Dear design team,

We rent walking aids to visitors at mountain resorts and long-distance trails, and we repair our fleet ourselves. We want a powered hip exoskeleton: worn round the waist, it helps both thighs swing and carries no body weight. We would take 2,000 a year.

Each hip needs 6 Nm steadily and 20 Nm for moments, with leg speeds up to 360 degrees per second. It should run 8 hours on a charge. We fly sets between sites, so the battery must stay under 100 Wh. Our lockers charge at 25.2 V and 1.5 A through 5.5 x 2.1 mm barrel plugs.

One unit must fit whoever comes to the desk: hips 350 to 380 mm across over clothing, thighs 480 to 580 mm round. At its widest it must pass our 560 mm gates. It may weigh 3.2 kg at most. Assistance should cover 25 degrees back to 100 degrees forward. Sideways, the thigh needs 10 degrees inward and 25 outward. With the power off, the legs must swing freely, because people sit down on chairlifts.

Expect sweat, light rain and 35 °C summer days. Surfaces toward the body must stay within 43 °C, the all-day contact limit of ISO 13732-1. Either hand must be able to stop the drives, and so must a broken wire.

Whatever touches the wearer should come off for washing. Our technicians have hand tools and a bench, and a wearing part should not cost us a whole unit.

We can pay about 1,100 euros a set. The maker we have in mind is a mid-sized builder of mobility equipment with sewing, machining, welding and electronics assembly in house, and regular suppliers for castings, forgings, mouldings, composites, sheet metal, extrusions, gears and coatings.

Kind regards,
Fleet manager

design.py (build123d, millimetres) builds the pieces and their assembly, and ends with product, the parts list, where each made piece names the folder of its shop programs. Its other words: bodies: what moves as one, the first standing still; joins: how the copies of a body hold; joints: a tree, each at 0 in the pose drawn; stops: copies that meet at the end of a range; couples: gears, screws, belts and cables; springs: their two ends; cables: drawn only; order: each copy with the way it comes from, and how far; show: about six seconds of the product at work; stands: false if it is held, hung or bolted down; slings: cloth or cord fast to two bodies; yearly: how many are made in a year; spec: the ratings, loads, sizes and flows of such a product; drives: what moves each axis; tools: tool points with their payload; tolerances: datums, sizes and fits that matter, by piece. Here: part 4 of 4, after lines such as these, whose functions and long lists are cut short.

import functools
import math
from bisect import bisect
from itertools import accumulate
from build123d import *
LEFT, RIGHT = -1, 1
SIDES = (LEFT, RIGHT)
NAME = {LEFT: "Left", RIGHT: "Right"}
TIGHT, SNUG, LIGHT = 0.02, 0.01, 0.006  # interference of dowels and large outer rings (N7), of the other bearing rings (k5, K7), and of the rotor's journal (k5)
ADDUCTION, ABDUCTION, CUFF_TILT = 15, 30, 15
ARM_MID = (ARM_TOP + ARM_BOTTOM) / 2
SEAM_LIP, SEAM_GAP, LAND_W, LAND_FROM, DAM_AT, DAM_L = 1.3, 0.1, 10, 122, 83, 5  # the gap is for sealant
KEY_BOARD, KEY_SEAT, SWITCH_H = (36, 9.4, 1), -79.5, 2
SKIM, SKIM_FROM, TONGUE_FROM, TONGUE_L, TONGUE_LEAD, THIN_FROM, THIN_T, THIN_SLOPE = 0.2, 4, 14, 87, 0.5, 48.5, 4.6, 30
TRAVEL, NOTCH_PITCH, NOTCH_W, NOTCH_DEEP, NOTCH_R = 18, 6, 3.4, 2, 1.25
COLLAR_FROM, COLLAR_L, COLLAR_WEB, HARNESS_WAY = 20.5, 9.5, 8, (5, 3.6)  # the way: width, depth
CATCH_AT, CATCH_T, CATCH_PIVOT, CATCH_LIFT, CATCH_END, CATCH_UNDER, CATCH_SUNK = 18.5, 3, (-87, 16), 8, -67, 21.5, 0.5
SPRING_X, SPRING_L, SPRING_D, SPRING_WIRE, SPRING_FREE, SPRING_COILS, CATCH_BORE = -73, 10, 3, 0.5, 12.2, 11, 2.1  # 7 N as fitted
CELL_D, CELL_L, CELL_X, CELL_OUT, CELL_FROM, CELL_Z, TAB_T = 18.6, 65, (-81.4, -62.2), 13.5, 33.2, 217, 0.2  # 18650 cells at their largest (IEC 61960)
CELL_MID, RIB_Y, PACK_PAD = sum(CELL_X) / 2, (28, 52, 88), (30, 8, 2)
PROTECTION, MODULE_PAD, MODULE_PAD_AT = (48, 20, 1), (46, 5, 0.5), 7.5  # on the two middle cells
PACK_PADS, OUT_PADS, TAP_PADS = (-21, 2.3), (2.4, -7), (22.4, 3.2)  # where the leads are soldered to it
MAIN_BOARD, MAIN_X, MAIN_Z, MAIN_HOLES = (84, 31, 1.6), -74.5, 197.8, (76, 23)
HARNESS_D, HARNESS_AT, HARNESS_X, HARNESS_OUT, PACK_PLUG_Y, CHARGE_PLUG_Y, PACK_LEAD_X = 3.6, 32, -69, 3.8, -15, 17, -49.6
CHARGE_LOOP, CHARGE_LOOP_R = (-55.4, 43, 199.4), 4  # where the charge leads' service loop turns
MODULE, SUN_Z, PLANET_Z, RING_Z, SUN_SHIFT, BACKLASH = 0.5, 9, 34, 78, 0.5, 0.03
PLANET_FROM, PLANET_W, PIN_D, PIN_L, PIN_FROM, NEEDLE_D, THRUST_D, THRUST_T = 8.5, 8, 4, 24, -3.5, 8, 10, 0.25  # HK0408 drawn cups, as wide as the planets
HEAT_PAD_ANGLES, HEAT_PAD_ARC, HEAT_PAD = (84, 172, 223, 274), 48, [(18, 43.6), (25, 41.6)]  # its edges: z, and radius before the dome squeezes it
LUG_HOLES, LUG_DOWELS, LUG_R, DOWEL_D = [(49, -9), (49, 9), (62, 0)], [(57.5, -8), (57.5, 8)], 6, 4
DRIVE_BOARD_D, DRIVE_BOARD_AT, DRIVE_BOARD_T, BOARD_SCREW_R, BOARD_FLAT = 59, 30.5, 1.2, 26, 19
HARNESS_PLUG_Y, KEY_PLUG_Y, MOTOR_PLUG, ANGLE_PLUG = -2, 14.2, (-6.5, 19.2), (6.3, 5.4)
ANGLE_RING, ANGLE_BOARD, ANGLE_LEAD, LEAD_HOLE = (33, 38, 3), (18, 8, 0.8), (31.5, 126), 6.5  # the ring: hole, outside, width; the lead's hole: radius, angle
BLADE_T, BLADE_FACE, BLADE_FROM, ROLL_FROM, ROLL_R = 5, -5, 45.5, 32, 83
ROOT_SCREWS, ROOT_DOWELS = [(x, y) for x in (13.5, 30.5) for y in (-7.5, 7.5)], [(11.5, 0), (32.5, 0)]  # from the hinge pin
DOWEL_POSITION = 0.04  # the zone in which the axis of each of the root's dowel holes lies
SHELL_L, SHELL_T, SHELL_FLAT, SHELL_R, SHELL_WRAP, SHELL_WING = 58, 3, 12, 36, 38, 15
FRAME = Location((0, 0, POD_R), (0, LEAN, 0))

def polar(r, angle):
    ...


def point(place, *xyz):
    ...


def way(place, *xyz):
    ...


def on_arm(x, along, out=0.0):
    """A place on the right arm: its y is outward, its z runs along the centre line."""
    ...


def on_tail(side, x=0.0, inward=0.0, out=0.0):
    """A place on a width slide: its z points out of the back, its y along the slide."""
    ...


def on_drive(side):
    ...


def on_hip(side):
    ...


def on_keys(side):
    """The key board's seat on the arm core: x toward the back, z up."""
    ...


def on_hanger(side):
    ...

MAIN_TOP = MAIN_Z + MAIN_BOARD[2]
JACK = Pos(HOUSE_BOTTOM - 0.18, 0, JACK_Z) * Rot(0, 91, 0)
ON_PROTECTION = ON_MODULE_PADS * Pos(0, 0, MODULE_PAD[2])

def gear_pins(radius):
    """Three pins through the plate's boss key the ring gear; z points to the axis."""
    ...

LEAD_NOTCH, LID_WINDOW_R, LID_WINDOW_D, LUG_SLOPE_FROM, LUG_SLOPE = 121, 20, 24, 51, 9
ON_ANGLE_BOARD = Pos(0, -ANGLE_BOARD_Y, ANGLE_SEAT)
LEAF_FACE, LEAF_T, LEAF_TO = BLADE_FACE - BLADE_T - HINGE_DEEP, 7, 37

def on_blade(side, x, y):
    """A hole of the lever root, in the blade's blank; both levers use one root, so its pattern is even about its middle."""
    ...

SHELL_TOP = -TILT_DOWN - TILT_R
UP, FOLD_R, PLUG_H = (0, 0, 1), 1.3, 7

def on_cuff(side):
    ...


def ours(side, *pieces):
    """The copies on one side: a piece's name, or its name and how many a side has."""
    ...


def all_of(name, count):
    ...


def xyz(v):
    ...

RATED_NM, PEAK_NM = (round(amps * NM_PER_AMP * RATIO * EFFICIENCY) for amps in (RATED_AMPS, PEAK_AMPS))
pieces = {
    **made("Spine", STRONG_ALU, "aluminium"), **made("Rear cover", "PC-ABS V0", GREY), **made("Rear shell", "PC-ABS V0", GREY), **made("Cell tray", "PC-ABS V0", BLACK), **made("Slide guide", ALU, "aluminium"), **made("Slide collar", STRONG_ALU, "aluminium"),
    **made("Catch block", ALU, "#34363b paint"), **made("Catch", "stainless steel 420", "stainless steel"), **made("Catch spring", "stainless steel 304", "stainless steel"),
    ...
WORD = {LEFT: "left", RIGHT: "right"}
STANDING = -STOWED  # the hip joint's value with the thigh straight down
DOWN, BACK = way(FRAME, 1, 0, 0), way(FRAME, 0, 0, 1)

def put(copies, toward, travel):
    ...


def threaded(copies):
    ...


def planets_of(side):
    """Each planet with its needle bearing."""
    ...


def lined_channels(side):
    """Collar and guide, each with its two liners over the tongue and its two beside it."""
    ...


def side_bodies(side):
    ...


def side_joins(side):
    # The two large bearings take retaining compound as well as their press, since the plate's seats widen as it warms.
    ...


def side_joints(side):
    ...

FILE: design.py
def side_stops(side):
    ends = [("width", 0, "arm core", "Stop pin"), ("width", TRAVEL, "arm core", "Stop pin"), ("catch", 0, "Catch", "arm core"), ("catch", CATCH_LIFT, "Catch", "Catch block"),
            ("abduction", -ADDUCTION, "Lever root", "Yoke"), ("abduction", ABDUCTION, "Lever root", "Yoke"), ("cuff tilt", -CUFF_TILT, "Thigh shell", "Tip block"), ("cuff tilt", CUFF_TILT, "Thigh shell", "Tip block")]
    return [{"joint": f"{WORD[side]} {joint}", "at": at, "between": ours(side, a, b)} for joint, at, a, b in ends]


def side_couples(side):
    n, planets = WORD[side], ours(side, ("Planet", 3))
    return [*({"follows": f"{n} planet {k + 1}", "drive": f"{n} hip", "ratio": -RING_Z / PLANET_Z, "between": [planets[k], *ours(side, "Ring gear")]} for k in range(3)),
            {"follows": f"{n} rotor", "drive": f"{n} planet 1", "ratio": -PLANET_Z / SUN_Z, "between": [*ours(side, "Sun"), planets[0]]}]


def catch_spring(side):
    seat = FRAME * on_tail(side, SPRING_X, CATCH_AT, CATCH_UNDER)
    return {"copy": ours(side, "Catch spring")[0], "from": ["frame", xyz(point(seat, 0, 0, -SPRING_L))], "to": [f"{WORD[side]} catch", xyz(seat.position)]}


def arm_steps(side):
    """The drive is built on its plate, the arm round the drive. Each small bearing is pressed by one ring only; the rotor then slips in on a jig, with retaining compound."""
    n, out, get = WORD[side], Vector(0, side, 0), functools.partial(ours, side)
    rings = lambda name: get(f"{name} outer", f"{name} inner")
    hanger, washers = way(FRAME * on_hanger(side), 0, 0, 1), get(("Thrust washer", 6))
    return [
        {"group": f"{n} rotor", "steps": [{"put": get("Rotor hub")}, put(rings("Rotor bearing"), -out, 8), put(get("Sun"), -out, 12), put(get("Rotor ring"), -out, 6), put(get("Encoder magnet"), out, 5)]},
        {"group": f"{n} cap", "steps": [{"put": get("Carrier cap")}, put(rings("Cap bearing"), -out, 8)]},
        *({"group": f"{n} planet {k + 1}", "steps": [{"put": [planet]}, put([needles], out, 10)]} for k, (planet, needles) in enumerate(planets_of(side))),
        {"group": f"{n} yoke", "steps": [{"put": get("Yoke")}, put(get("Angle magnet"), out, 6)]},
        {"group": f"{n} cover", "steps": [{"put": get("arm cover")}, put(get("Angle board"), out, 8)]},
        {"group": f"{n} arm", "steps": [
            {"put": get("Drive plate")}, *(put([pin], way(FRAME * on_drive(side) * seat, 0, 0, -1), 6) for pin, seat in zip(get(("Ring gear pin", 3)), gear_pins(0))), put(get("Ring gear"), out, 16),
            put(rings("Output bearing"), -out, 10), put(get("Carrier"), out, 25), put(rings("Sun bearing"), out, 20), put(get(("Planet pin", 3)), out, PIN_L),
            put(washers[:3], out, 16), *(put([f"@{n} planet {k + 1}"], out, 16) for k in range(3)), put(washers[3:], out, 8),
            put([f"@{n} cap"], out, 10), put(get(("Cap screw", 3)), out, 14), put(get("Stator", "Winding"), out, 16), put([f"@{n} rotor"], out, 22),
            put(get("Drive housing"), out, 25), put(get(("Rim screw", 6)), -out, 12), put(get("Drive board"), out, 5), put(get(("Drive board screw", 3)), out, 7), put(get(("Lug dowel", 2)), -out, 8), put(get("arm core"), -out, 15),
            put(get(("Lug screw", 3)), -out, 16), *(put([pad], way(FRAME * on_drive(side), *polar(1, a), 0), 5) for pad, a in zip(get(("Heat pad", 4)), HEAT_PAD_ANGLES)),
            put(get("Key board"), -DOWN, 10), {"put": get("arm sealant"), "in_place": "poured"}, put(get("arm shell"), out, 45), put(get(("Dome screw", 3)), out, 10),
            put(get("Key pad"), -DOWN, 10), put(get("Pod ring"), out, 5), put(get("Cap tape"), out, 5), put(get("Pod cap"), out, 8),
            put([f"@{n} cover"], -out, 20), put(get(("Arm screw", 3), ("Pod screw", 3)), -out, 15), put(get("Belt hanger"), hanger, 5), put(get(("Hanger screw", 2)), hanger, 12),
            put(get("Yoke seal"), -out, 5), put([f"@{n} yoke"], -out, 8), put(get(("Yoke screw", 6)), -out, 18), put(get("Hip tape"), -out, 10), put(get("Hip pad"), -out, 10)]}]


def guide_steps(side):
    back = way(FRAME * on_tail(side), 0, 0, 1)
    return [{"group": channel.lower(), "steps": [{"put": [channel]}, put(strips[:2], -back, 10), put(strips[2:], -back, 8)]} for channel, strips in lined_channels(side)]


def frame_steps(side):
    get, tail = functools.partial(ours, side), FRAME * on_tail(side)
    back, along = way(tail, 0, 0, 1), way(tail, 0, side, 0)
    return [put(get(("Slide liner", 2)), back, 5), put(get(("Slide shim", 4)), back, 5), *(put([f"@{channel.lower()}"], back, 10) for channel, _ in lined_channels(side)),
            put(get(("Guide screw", 4)), -back, 14), put(get("Catch block"), back, 20), put(get(("Foot screw", 2)), -back, 14),
            put([f"@{WORD[side]} arm"], along, TONGUE_L), put(get("Stop pin"), -back, 14), put(get("Catch spring"), back, 14), put(get("Catch"), -DOWN, 30), put(get("Catch pin"), along, 24)]


def lever_steps(side):
    n, get, hip, tip = WORD[side], functools.partial(ours, side), FRAME * on_hip(side), on_cuff(side)
    out, pin, front, bushes = Vector(0, side, 0), way(hip, 0, -1, 0), way(tip, 0, 0, 1), get(("Hinge bush", 2))
    return [
        {"group": f"{n} lever", "steps": [
            {"put": get("Lever root")}, put(bushes[:1], pin, 8), put(bushes[1:], -pin, 8), put(get(("Root dowel", 2)), -out, 13), put(get("lever"), out, 10), put(get(("Root screw", 4)), -out, 12), put(get("Tip cap"), front, 8), put(get("Tip block"), -front, 8),
            put(get(("Tip screw", 2)), -front, 9), put(get("Thigh shell"), -front, 12), put(get("Tilt pin"), out, 24), put(get("Liner tape"), -front, 10), put(get("Shell liner"), -front, 10)]},
        put([f"@{n} lever"], way(hip, 1, 0, 0), 15), put(get("Hinge pin"), pin * side, 45), put(get("Hinge clip"), way(hip, -1, 0, 0), 10)]


def cloth_steps(side):
    # The belt is sewn whole on the bench, and its loops are worked through the slits of the hangers
    get = functools.partial(ours, side)
    sewn = ("panel", "Keeper band", "Belt tab", "corner tab", "waist strap", "Socket strap", "anchor strap", "thigh pad", "thigh foam", "Pad band")
    return [put(get("Cuff socket"), Vector(0, side, 1).normalized(), 10), *(threaded(get(piece)) for piece in sewn), put(get("Cuff plug"), UP, 10), threaded(get("Buckle strap"))]


def pack_steps():
    """The cells are welded into a pack and bedded in silicone in the tray, and the shell is bonded on. The main board follows, and is plugged to the pack while it lies open on the bench."""
    out = {side: way(FRAME * on_tail(side), 0, side, 0) for side in SIDES}
    cells = [{"put": ["Cell-2"]}, put(["Module pad-1"], BACK, 5), put(["Protection module-1"], BACK, 5), put(["Module pad-2"], -BACK, 5), put(["Cell-5"], DOWN, 10),
             put(["Cell link-1", "Cell link-3"], (0, 1, 0), 5), put(["Cell link-2", "Cell link-4"], (0, -1, 0), 5),
             *(put([f"Cell-{k}"], out[side], 10) for k, side in ((3, RIGHT), (4, RIGHT), (1, LEFT), (6, LEFT))), put(["Cell bridge-1"], out[RIGHT], 5), put(all_of("Cell tab", 2), out[LEFT], 5)]
    case = [{"put": ["Cell tray-1"]}, put(all_of("Pack pad", 2), BACK, 20), put(["@cells"], BACK, 30), put(["Rear shell-1"], BACK, 30), put(["Main board-1"], -BACK, 15), put(all_of("Main board screw", 4), -BACK, 8)]
    return [{"group": "cells", "steps": cells}, {"group": "battery", "steps": case}]


def cable(d, finish, stations):
    """Through (body, point in the frame); at each it heads from the one before to the one after."""
    spots = [point(FRAME, *p) for _, p in stations]
    heads = [((b - p).normalized() + (p - a).normalized() if a != p != b else b - a).normalized() for a, p, b in zip(spots[:1] + spots, spots, spots[1:] + spots[-1:])]
    return {"d": d, "finish": finish, "through": [[body, xyz(p), xyz(h)] for (body, _), p, h in zip(stations, spots, heads)]}


def in_arm(side, x, along, out):
    p = on_arm(x, along, out).position
    return Vector(p.X, side * p.Y, p.Z)


BOARD_TOP = DRIVE_BOARD_AT + DRIVE_BOARD_T


def side_cables(side):
    arm, drive = f"{WORD[side]} arm", on_drive(side)
    in_pod = lambda *spots: [(arm, point(drive, *p)) for p in spots]
    harness = [("frame", Vector(MAIN_X, side * HARNESS_AT, MAIN_TOP + 1.9))]
    harness += [("frame", on_tail(side, x, s, out).position) for x, s, out in ((CELL_MID, 86, 3), (CELL_MID, 76, 4.2), (CELL_MID, 54, 4.2), (ARM_MID, COLLAR_FROM + COLLAR_L + 3, 3.4), (ARM_MID, COLLAR_FROM, 3.4))]
    harness += [(arm, in_arm(side, ARM_MID + (7, -7)[k % 2], 216 - 26.5 * k, 3.4)) for k in range(5)]  # these waves are the slack for the width slide
    harness += [(arm, in_arm(side, HARNESS_X, s, HARNESS_OUT)) for s in (DAM_AT + DAM_L, DAM_AT - DAM_L, 46, 28)]
    harness += [(arm, in_arm(side, -53, 9, 10.3)), (arm, in_arm(side, -46, 4.5, 13)), *in_pod(*((x, HARNESS_PLUG_Y, z) for x, z in ((38, 30), (28, 32.5), (BOARD_FLAT, BOARD_TOP + 1))))]
    keys = [(arm, point(on_keys(side), -KEY_BOARD[0] / 2, 0, KEY_BOARD[2] + 0.8)), *((arm, in_arm(side, *p)) for p in ((-81, 35, 1), (-80, 25, 2.4), (-75, 12, 6)))]
    keys += in_pod((64, 3, 20.2), (55, 0.5, 20.6), (47, 3, 20.7), (42, 8.5, 23))  # beside the harness over the lug, and under it where that climbs to the board
    keys += in_pod((38.5, 12.5, 27), (33, KEY_PLUG_Y, 30.8), (26, KEY_PLUG_Y, BOARD_TOP + 1.2), (BOARD_FLAT, KEY_PLUG_Y, BOARD_TOP + 1.4))
    x, y = MOTOR_PLUG
    lead = lambda shift, pin: in_pod(*((*polar(r, LEAD_NOTCH + shift), z) for r, z in ((27.2, 8.6), (35, 8.4), (39.4, 13), (38.6, 24), (36.6, 29.4))), (x + pin - 2, y + 10, 32.3), (x + pin, y + 4.5, BOARD_TOP + 1))
    motor = [cable(d, colour + " rubber", lead(2.3 * k - 4.4, 6 - 4 * k)) for k, (d, colour) in enumerate(((0.9, "white"), (1.2, "yellow"), (1.2, "green"), (1.2, "blue")))]
    radius, turn = ANGLE_LEAD
    round_plate = ((*polar(r, a), 1.6) for r, a in ((33, 240), (36, 215), (36.5, 180), (35, 155)))  # long enough to be plugged in before the cover goes on
    angle = in_pod(point(ON_ANGLE_BOARD, -ANGLE_BOARD[0] / 2, 0, ANGLE_BOARD[2] + 0.7), *round_plate,
                   *((*polar(r, turn + more), z) for r, more, z in ((radius - 1, 8, 1.6), (radius, 1, 5), (35.4, 0, 8.4), (39.4, 0, 13), (38.6, 3, 24), (35, 14, 30.5))),
                   (-23, 15, BOARD_TOP + 2), *((ANGLE_PLUG[0] - back, ANGLE_PLUG[1] + aside, BOARD_TOP + up) for back, aside, up in ((18, 3, 2.4), (8, 0, 1.8), (2.6, 0, 0.9))))
    return [cable(HARNESS_D, "black rubber", harness), cable(1.6, "grey rubber", keys), cable(1.2, "grey rubber", angle), *motor]


def pack_cables():
    frame = lambda *spots: [("frame", Vector(p)) for p in spots]
    groove = lambda side, x, *runs: [on_tail(side, x, s, CELL_OUT + 8.1).position for s in runs]
    on_module = lambda x, y, z: point(ON_PROTECTION, x, y, z)
    top, edge, cables = PROTECTION[2], MAIN_X + MAIN_BOARD[1] / 2, []
    for k, colour in enumerate(("black", "red")):
        j = 2 * k - 1
        x, y = CELL_MID + j, PACK_PLUG_Y + 1.2 * j
        tab = on_tail(LEFT, CELL_X[k], CELL_FROM - 0.8, CELL_OUT + 6.5).position, on_tail(LEFT, (CELL_X[k] + x) / 2, CELL_FROM - 0.7, CELL_OUT + 7.5).position
        cables.append(cable(1.6, colour + " rubber", frame(*tab, *groove(LEFT, x, 42, 65, 90), *(on_module(PACK_PADS[0] - back, -j * PACK_PADS[1], -0.85) for back in (6, 0)))))
        pad, round_cell = PACK_PLUG_Y + j * OUT_PADS[0], [(CELL_X[1] + dx, y + j * more, CELL_Z + dz) for a, r, more in ((80, 11.4, 1.2), (55, 10.6, 0.8), (32, 10.6, 0.3)) for dx, dz in [polar(r, a)]]
        plug = [(edge + out, PACK_PLUG_Y + 2.5 * j, MAIN_TOP + 2.5) for out in (6, -10)]
        cables.append(cable(1.6, colour + " rubber", frame(on_module(pad, OUT_PADS[1], top + 0.85), *round_cell, (PACK_LEAD_X - 0.5, y, CELL_Z + 2), (PACK_LEAD_X + 0.3, y, CELL_Z - 2), (PACK_LEAD_X + 1.5, y, 207.5), *plug)))
    for j, colour in ((-1, "red"), (1, "black")):  # red, from the socket's centre pin, goes to pin 1 of the board's plug
        bend = [(CHARGE_LOOP[1] + dy, CHARGE_LOOP[2] + dz) for a in (80, 40, 0, -45, -95) for dy, dz in [polar(CHARGE_LOOP_R, a)]]
        loop = [(CHARGE_LOOP[0] + 0.7 * j, *spot) for spot in ((16, 205.6), (30, 205.4), *bend, (31, 198.2))]
        cables.append(cable(1.1, colour + " rubber", frame(point(JACK, 0, 2 * j, -13), (-58.6 + 0.6 * j, 7 + j, 204.6), *loop, (-54.5, CHARGE_PLUG_Y + 3.5 + j, 200.4), (edge, CHARGE_PLUG_Y + j, MAIN_TOP + 1.8))))
    for side in SIDES:
        for x, j in zip(CELL_X, (1, -1)):
            link, rise = (x, side * (CELL_L / 2 + 0.6), CELL_Z + 3.5), ((x + CELL_MID) / 2, side * 33.2, CELL_Z + 8.4)
            cables.append(cable(0.7, "white rubber", frame(link, rise, *(on_module(side * (TAP_PADS[0] + back), j * TAP_PADS[1], top + 0.4) for back in (3.5, 0)))))
    bridge = on_tail(RIGHT, CELL_MID, CELL_FROM - 0.5, CELL_OUT + 4.5).position
    return cables + [cable(0.7, "white rubber", frame(bridge, *groove(RIGHT, CELL_MID, 36, 65, 90), *(on_module(TAP_PADS[0] + back, 0, top + 0.4) for back in (3.5, 0))))]


def dowel_tolerances():
    """One jig reams the dowels' holes of lever root and blade, so that any root goes on any blade."""
    def pattern(face, holes, d):
        return {"general": "ISO 2768-mK", "datums": [xyz(p) for p in (face, *holes)], "features": [{"at": xyz(p), "d": d, "size": "H7", "position": DOWEL_POSITION} for p in holes]}

    middle = sum(x for x, _ in ROOT_DOWELS) / 2
    root = pattern((middle, 0, LEAF_FACE), [(*spot, LEAF_FACE - LEAF_T / 2) for spot in ROOT_DOWELS], DOWEL_D - TIGHT)
    blade = lambda side: pattern(point(on_blade(side, middle, 0), 0, 0, BLADE_T), [point(on_blade(side, *spot), 0, 0, BLADE_T / 2) for spot in ROOT_DOWELS], DOWEL_D + TIGHT)
    return {"Lever root": root, **{f"{NAME[side]} lever": blade(side) for side in SIDES}}


def stride(lead):
    """One thigh swings forward while the other pushes back."""
    return {"move": {f"{WORD[lead]} hip": STANDING + 45, f"{WORD[-lead]} hip": STANDING - 18}, "seconds": 0.8}


def for_both(make):
    return [item for side in SIDES for item in make(side)]


product = {
    "name": "Powered hip exoskeleton", "yearly": 2000, "pieces": pieces,
    "bodies": {"frame": ["Spine-1"], **side_bodies(LEFT), **side_bodies(RIGHT)},
    "joins": [*for_both(side_joins), ["Cell tray-1", "Rear shell-1", "glue"], *([cell, "Cell tray-1", "glue"] for cell in all_of("Cell", 6)), ["Socket plug-1", "Charge socket-1", "press"],
              *([f"Cell link-{link}", f"Cell-{cell}", "weld"] for link, cells in enumerate(((2, 3), (1, 2), (4, 5), (5, 6)), 1) for cell in cells), ["Cell bridge-1", "Cell-3", "weld"], ["Cell bridge-1", "Cell-4", "weld"],
              ["Cell tab-1", "Cell-1", "weld"], ["Cell tab-2", "Cell-6", "weld"], *([pad, copy, "glue"] for pad, cell in zip(all_of("Module pad", 2), ("Cell-2", "Cell-5")) for copy in (cell, "Protection module-1")),
              ["Belt tape-1", "Rear cover-1", "glue"],
              ["Tag-1", "Left wing-1", "sew"], ["Label-1", "Right wing foam-1", "glue"], ["Patch-1", "Lumbar pad-1", "glue"],
              ["Waist plug-1", "Left waist strap-1", "sew"], ["Waist socket-1", "Right waist strap-1", "sew"]],  # the plug's ladder grips its strap, and the socket hangs in a sewn loop
    "joints": for_both(side_joints), "stops": for_both(side_stops), "couples": for_both(side_couples), "springs": [catch_spring(side) for side in SIDES],
    "slings": [[tab, "frame", f"{WORD[side]} arm"] for side in SIDES for tab in ours(side, "Belt tab", "corner tab")],
    # The angle sensor gives the hip's own angle at any start, and the encoder refines it. The controller drives only from 30 degrees back to 120 forward; beyond that the lever swings free, for stowing.
    # 6 Nm puts 13.5 W into a winding, and a gait that peaks there half of that or less. The heat leaves through the pads and the dome, away from the wearer, and along core and lever: 0.55 W/K when walking, 0.38 in still air.
    # At a steady 6 Nm in 25 C air, walking, the plate settles at 51 C and the cover at 34; in still air at 62 and 44. The torque is cut back when the winding's thermistor passes 100 C, or the angle sensor, on the cover, 43 C.
    "drives": [{"joint": f"{WORD[side]} hip", "by": ours(side, "Stator", "Rotor ring"), "rated": RATED_NM, "peak": PEAK_NM, "speed": 360, "brake": False} for side in SIDES],
    "tools": [{"on": ours(side, "Thigh shell")[0], "at": xyz(point(on_cuff(side), 0, 0, SHELL_TOP - SHELL_T)), "payload_kg": 2} for side in SIDES],
    # Supply: six cells in series, 21.6 V and 63 Wh, through the protection module (it opens at 20 A; a tap from each link, its own thermistor) and two 18 AWG leads to the main board's XT30 plug, then a 15 A fuse and the power switch.
    # Off: the drives have no supply, the main board's transceiver is shut down and its controller in standby. With the protector that takes 50 uA, so a pack that is put away at a quarter lasts a year and a half.
    # Charge: 25.2 V and 1.5 A from the barrel socket, by two 22 AWG leads, through a fuse and a diode; a charger that is plugged in holds the power switch off. The leads are 85 long, and are plugged in while the battery stands 35 above the cover.
    # 3.3 V, 0.3 A: a step-down converter on each of the main and drive boards, for controllers, inertial sensor, encoders and CAN. 12 V, 0.1 A: a regulator on each drive board, for the gate drivers.
    # Each hip: one eight-core harness (plus and minus, each twice 22 AWG, for 7 A peak; CAN pair; stop loop out and back) from the main board through the arm to its drive board, with a latched plug at each end.
    # Motor: three phases from the drive board's six-transistor bridge, 10 A peak and 3 A rated, and the thermistor, all in one latched plug; they are bonded to the plate where they pass under the rotor.
    # Encoder: on the drive board, over the rotor's magnet. Angle sensor: a four-core lead (3.3 V and I2C) from the cover, round and through the drive plate, to the drive board. There is no brake and no fan.
    # Keys: a five-core lead from each key board to the drive board, for the stop loop, the level key and the lamp. The long key of either arm is power and stop.
    # Stop: the loop runs through both key boards. A press or a broken loop clears a flip-flop on the main board, which keeps the power switch of both drives open until the controller arms it anew, after a long press.
    # The main board clears it too when a drive board reports a lost sensor or a dead phase, or misses three of its reports, which are due every 5 ms.
    # Signs: the lamps burn while the drives are live and blink the level; a buzzer on the main board warns of faults and of a pack under a quarter. All boards are coated against sweat.
    "cables": [*for_both(side_cables), *pack_cables()],
    "order": [*for_both(arm_steps), *for_both(guide_steps), *pack_steps(), {"put": ["Spine-1"]}, *for_both(frame_steps), put(["Rear cover-1"], -BACK, 35), put(all_of("Spine screw", 4), -BACK, 10),
              put(["Charge socket-1"], DOWN, 16), put(["Socket nut-1"], -DOWN, 12), put(["Socket plug-1"], DOWN, 8), put(["@battery"], BACK, 35), put(all_of("Housing screw", 6), -BACK, 28),
              *for_both(lever_steps), put(["Belt tape-1"], -BACK, 10), *(threaded(ours(side, layer)) for side in (RIGHT, LEFT) for layer in ("wing", "wing foam")), put(["Lumbar pad-1"], -BACK, 15), threaded(["Carry loop-1"]), put(["Patch-1"], -BACK, 5),
              put(["Tag-1"], Vector(0, -1, 1).normalized(), 3), put(["Label-1"], (0, -1, 0), 5), *for_both(cloth_steps), put(["Waist plug-1"], (0, 1, 0), 30), put(["Waist socket-1"], (-1, 0, 0), 15)],
    "show": [{"move": {"left hip": STANDING, "right hip": STANDING}, "seconds": 1.6}, stride(LEFT), stride(RIGHT), {**stride(LEFT), "move": {**stride(LEFT)["move"], "left abduction": 12, "left cuff tilt": 8}},
             {**stride(RIGHT), "move": {**stride(RIGHT)["move"], "left abduction": 0, "left cuff tilt": 0, "right abduction": 12, "right cuff tilt": 8}},
             {"move": {"left hip": 0, "right hip": 0, "right abduction": 0, "right cuff tilt": 0}, "seconds": 1.6}],
    "tolerances": dowel_tolerances(),
    "stands": False,  # it is worn
    "spec": {"grams": 2500, "volts": 21.6, "run_hours": 8, "loads": [{"joint": f"{WORD[side]} hip", "newton_metres": PEAK_NM} for side in SIDES]},
}
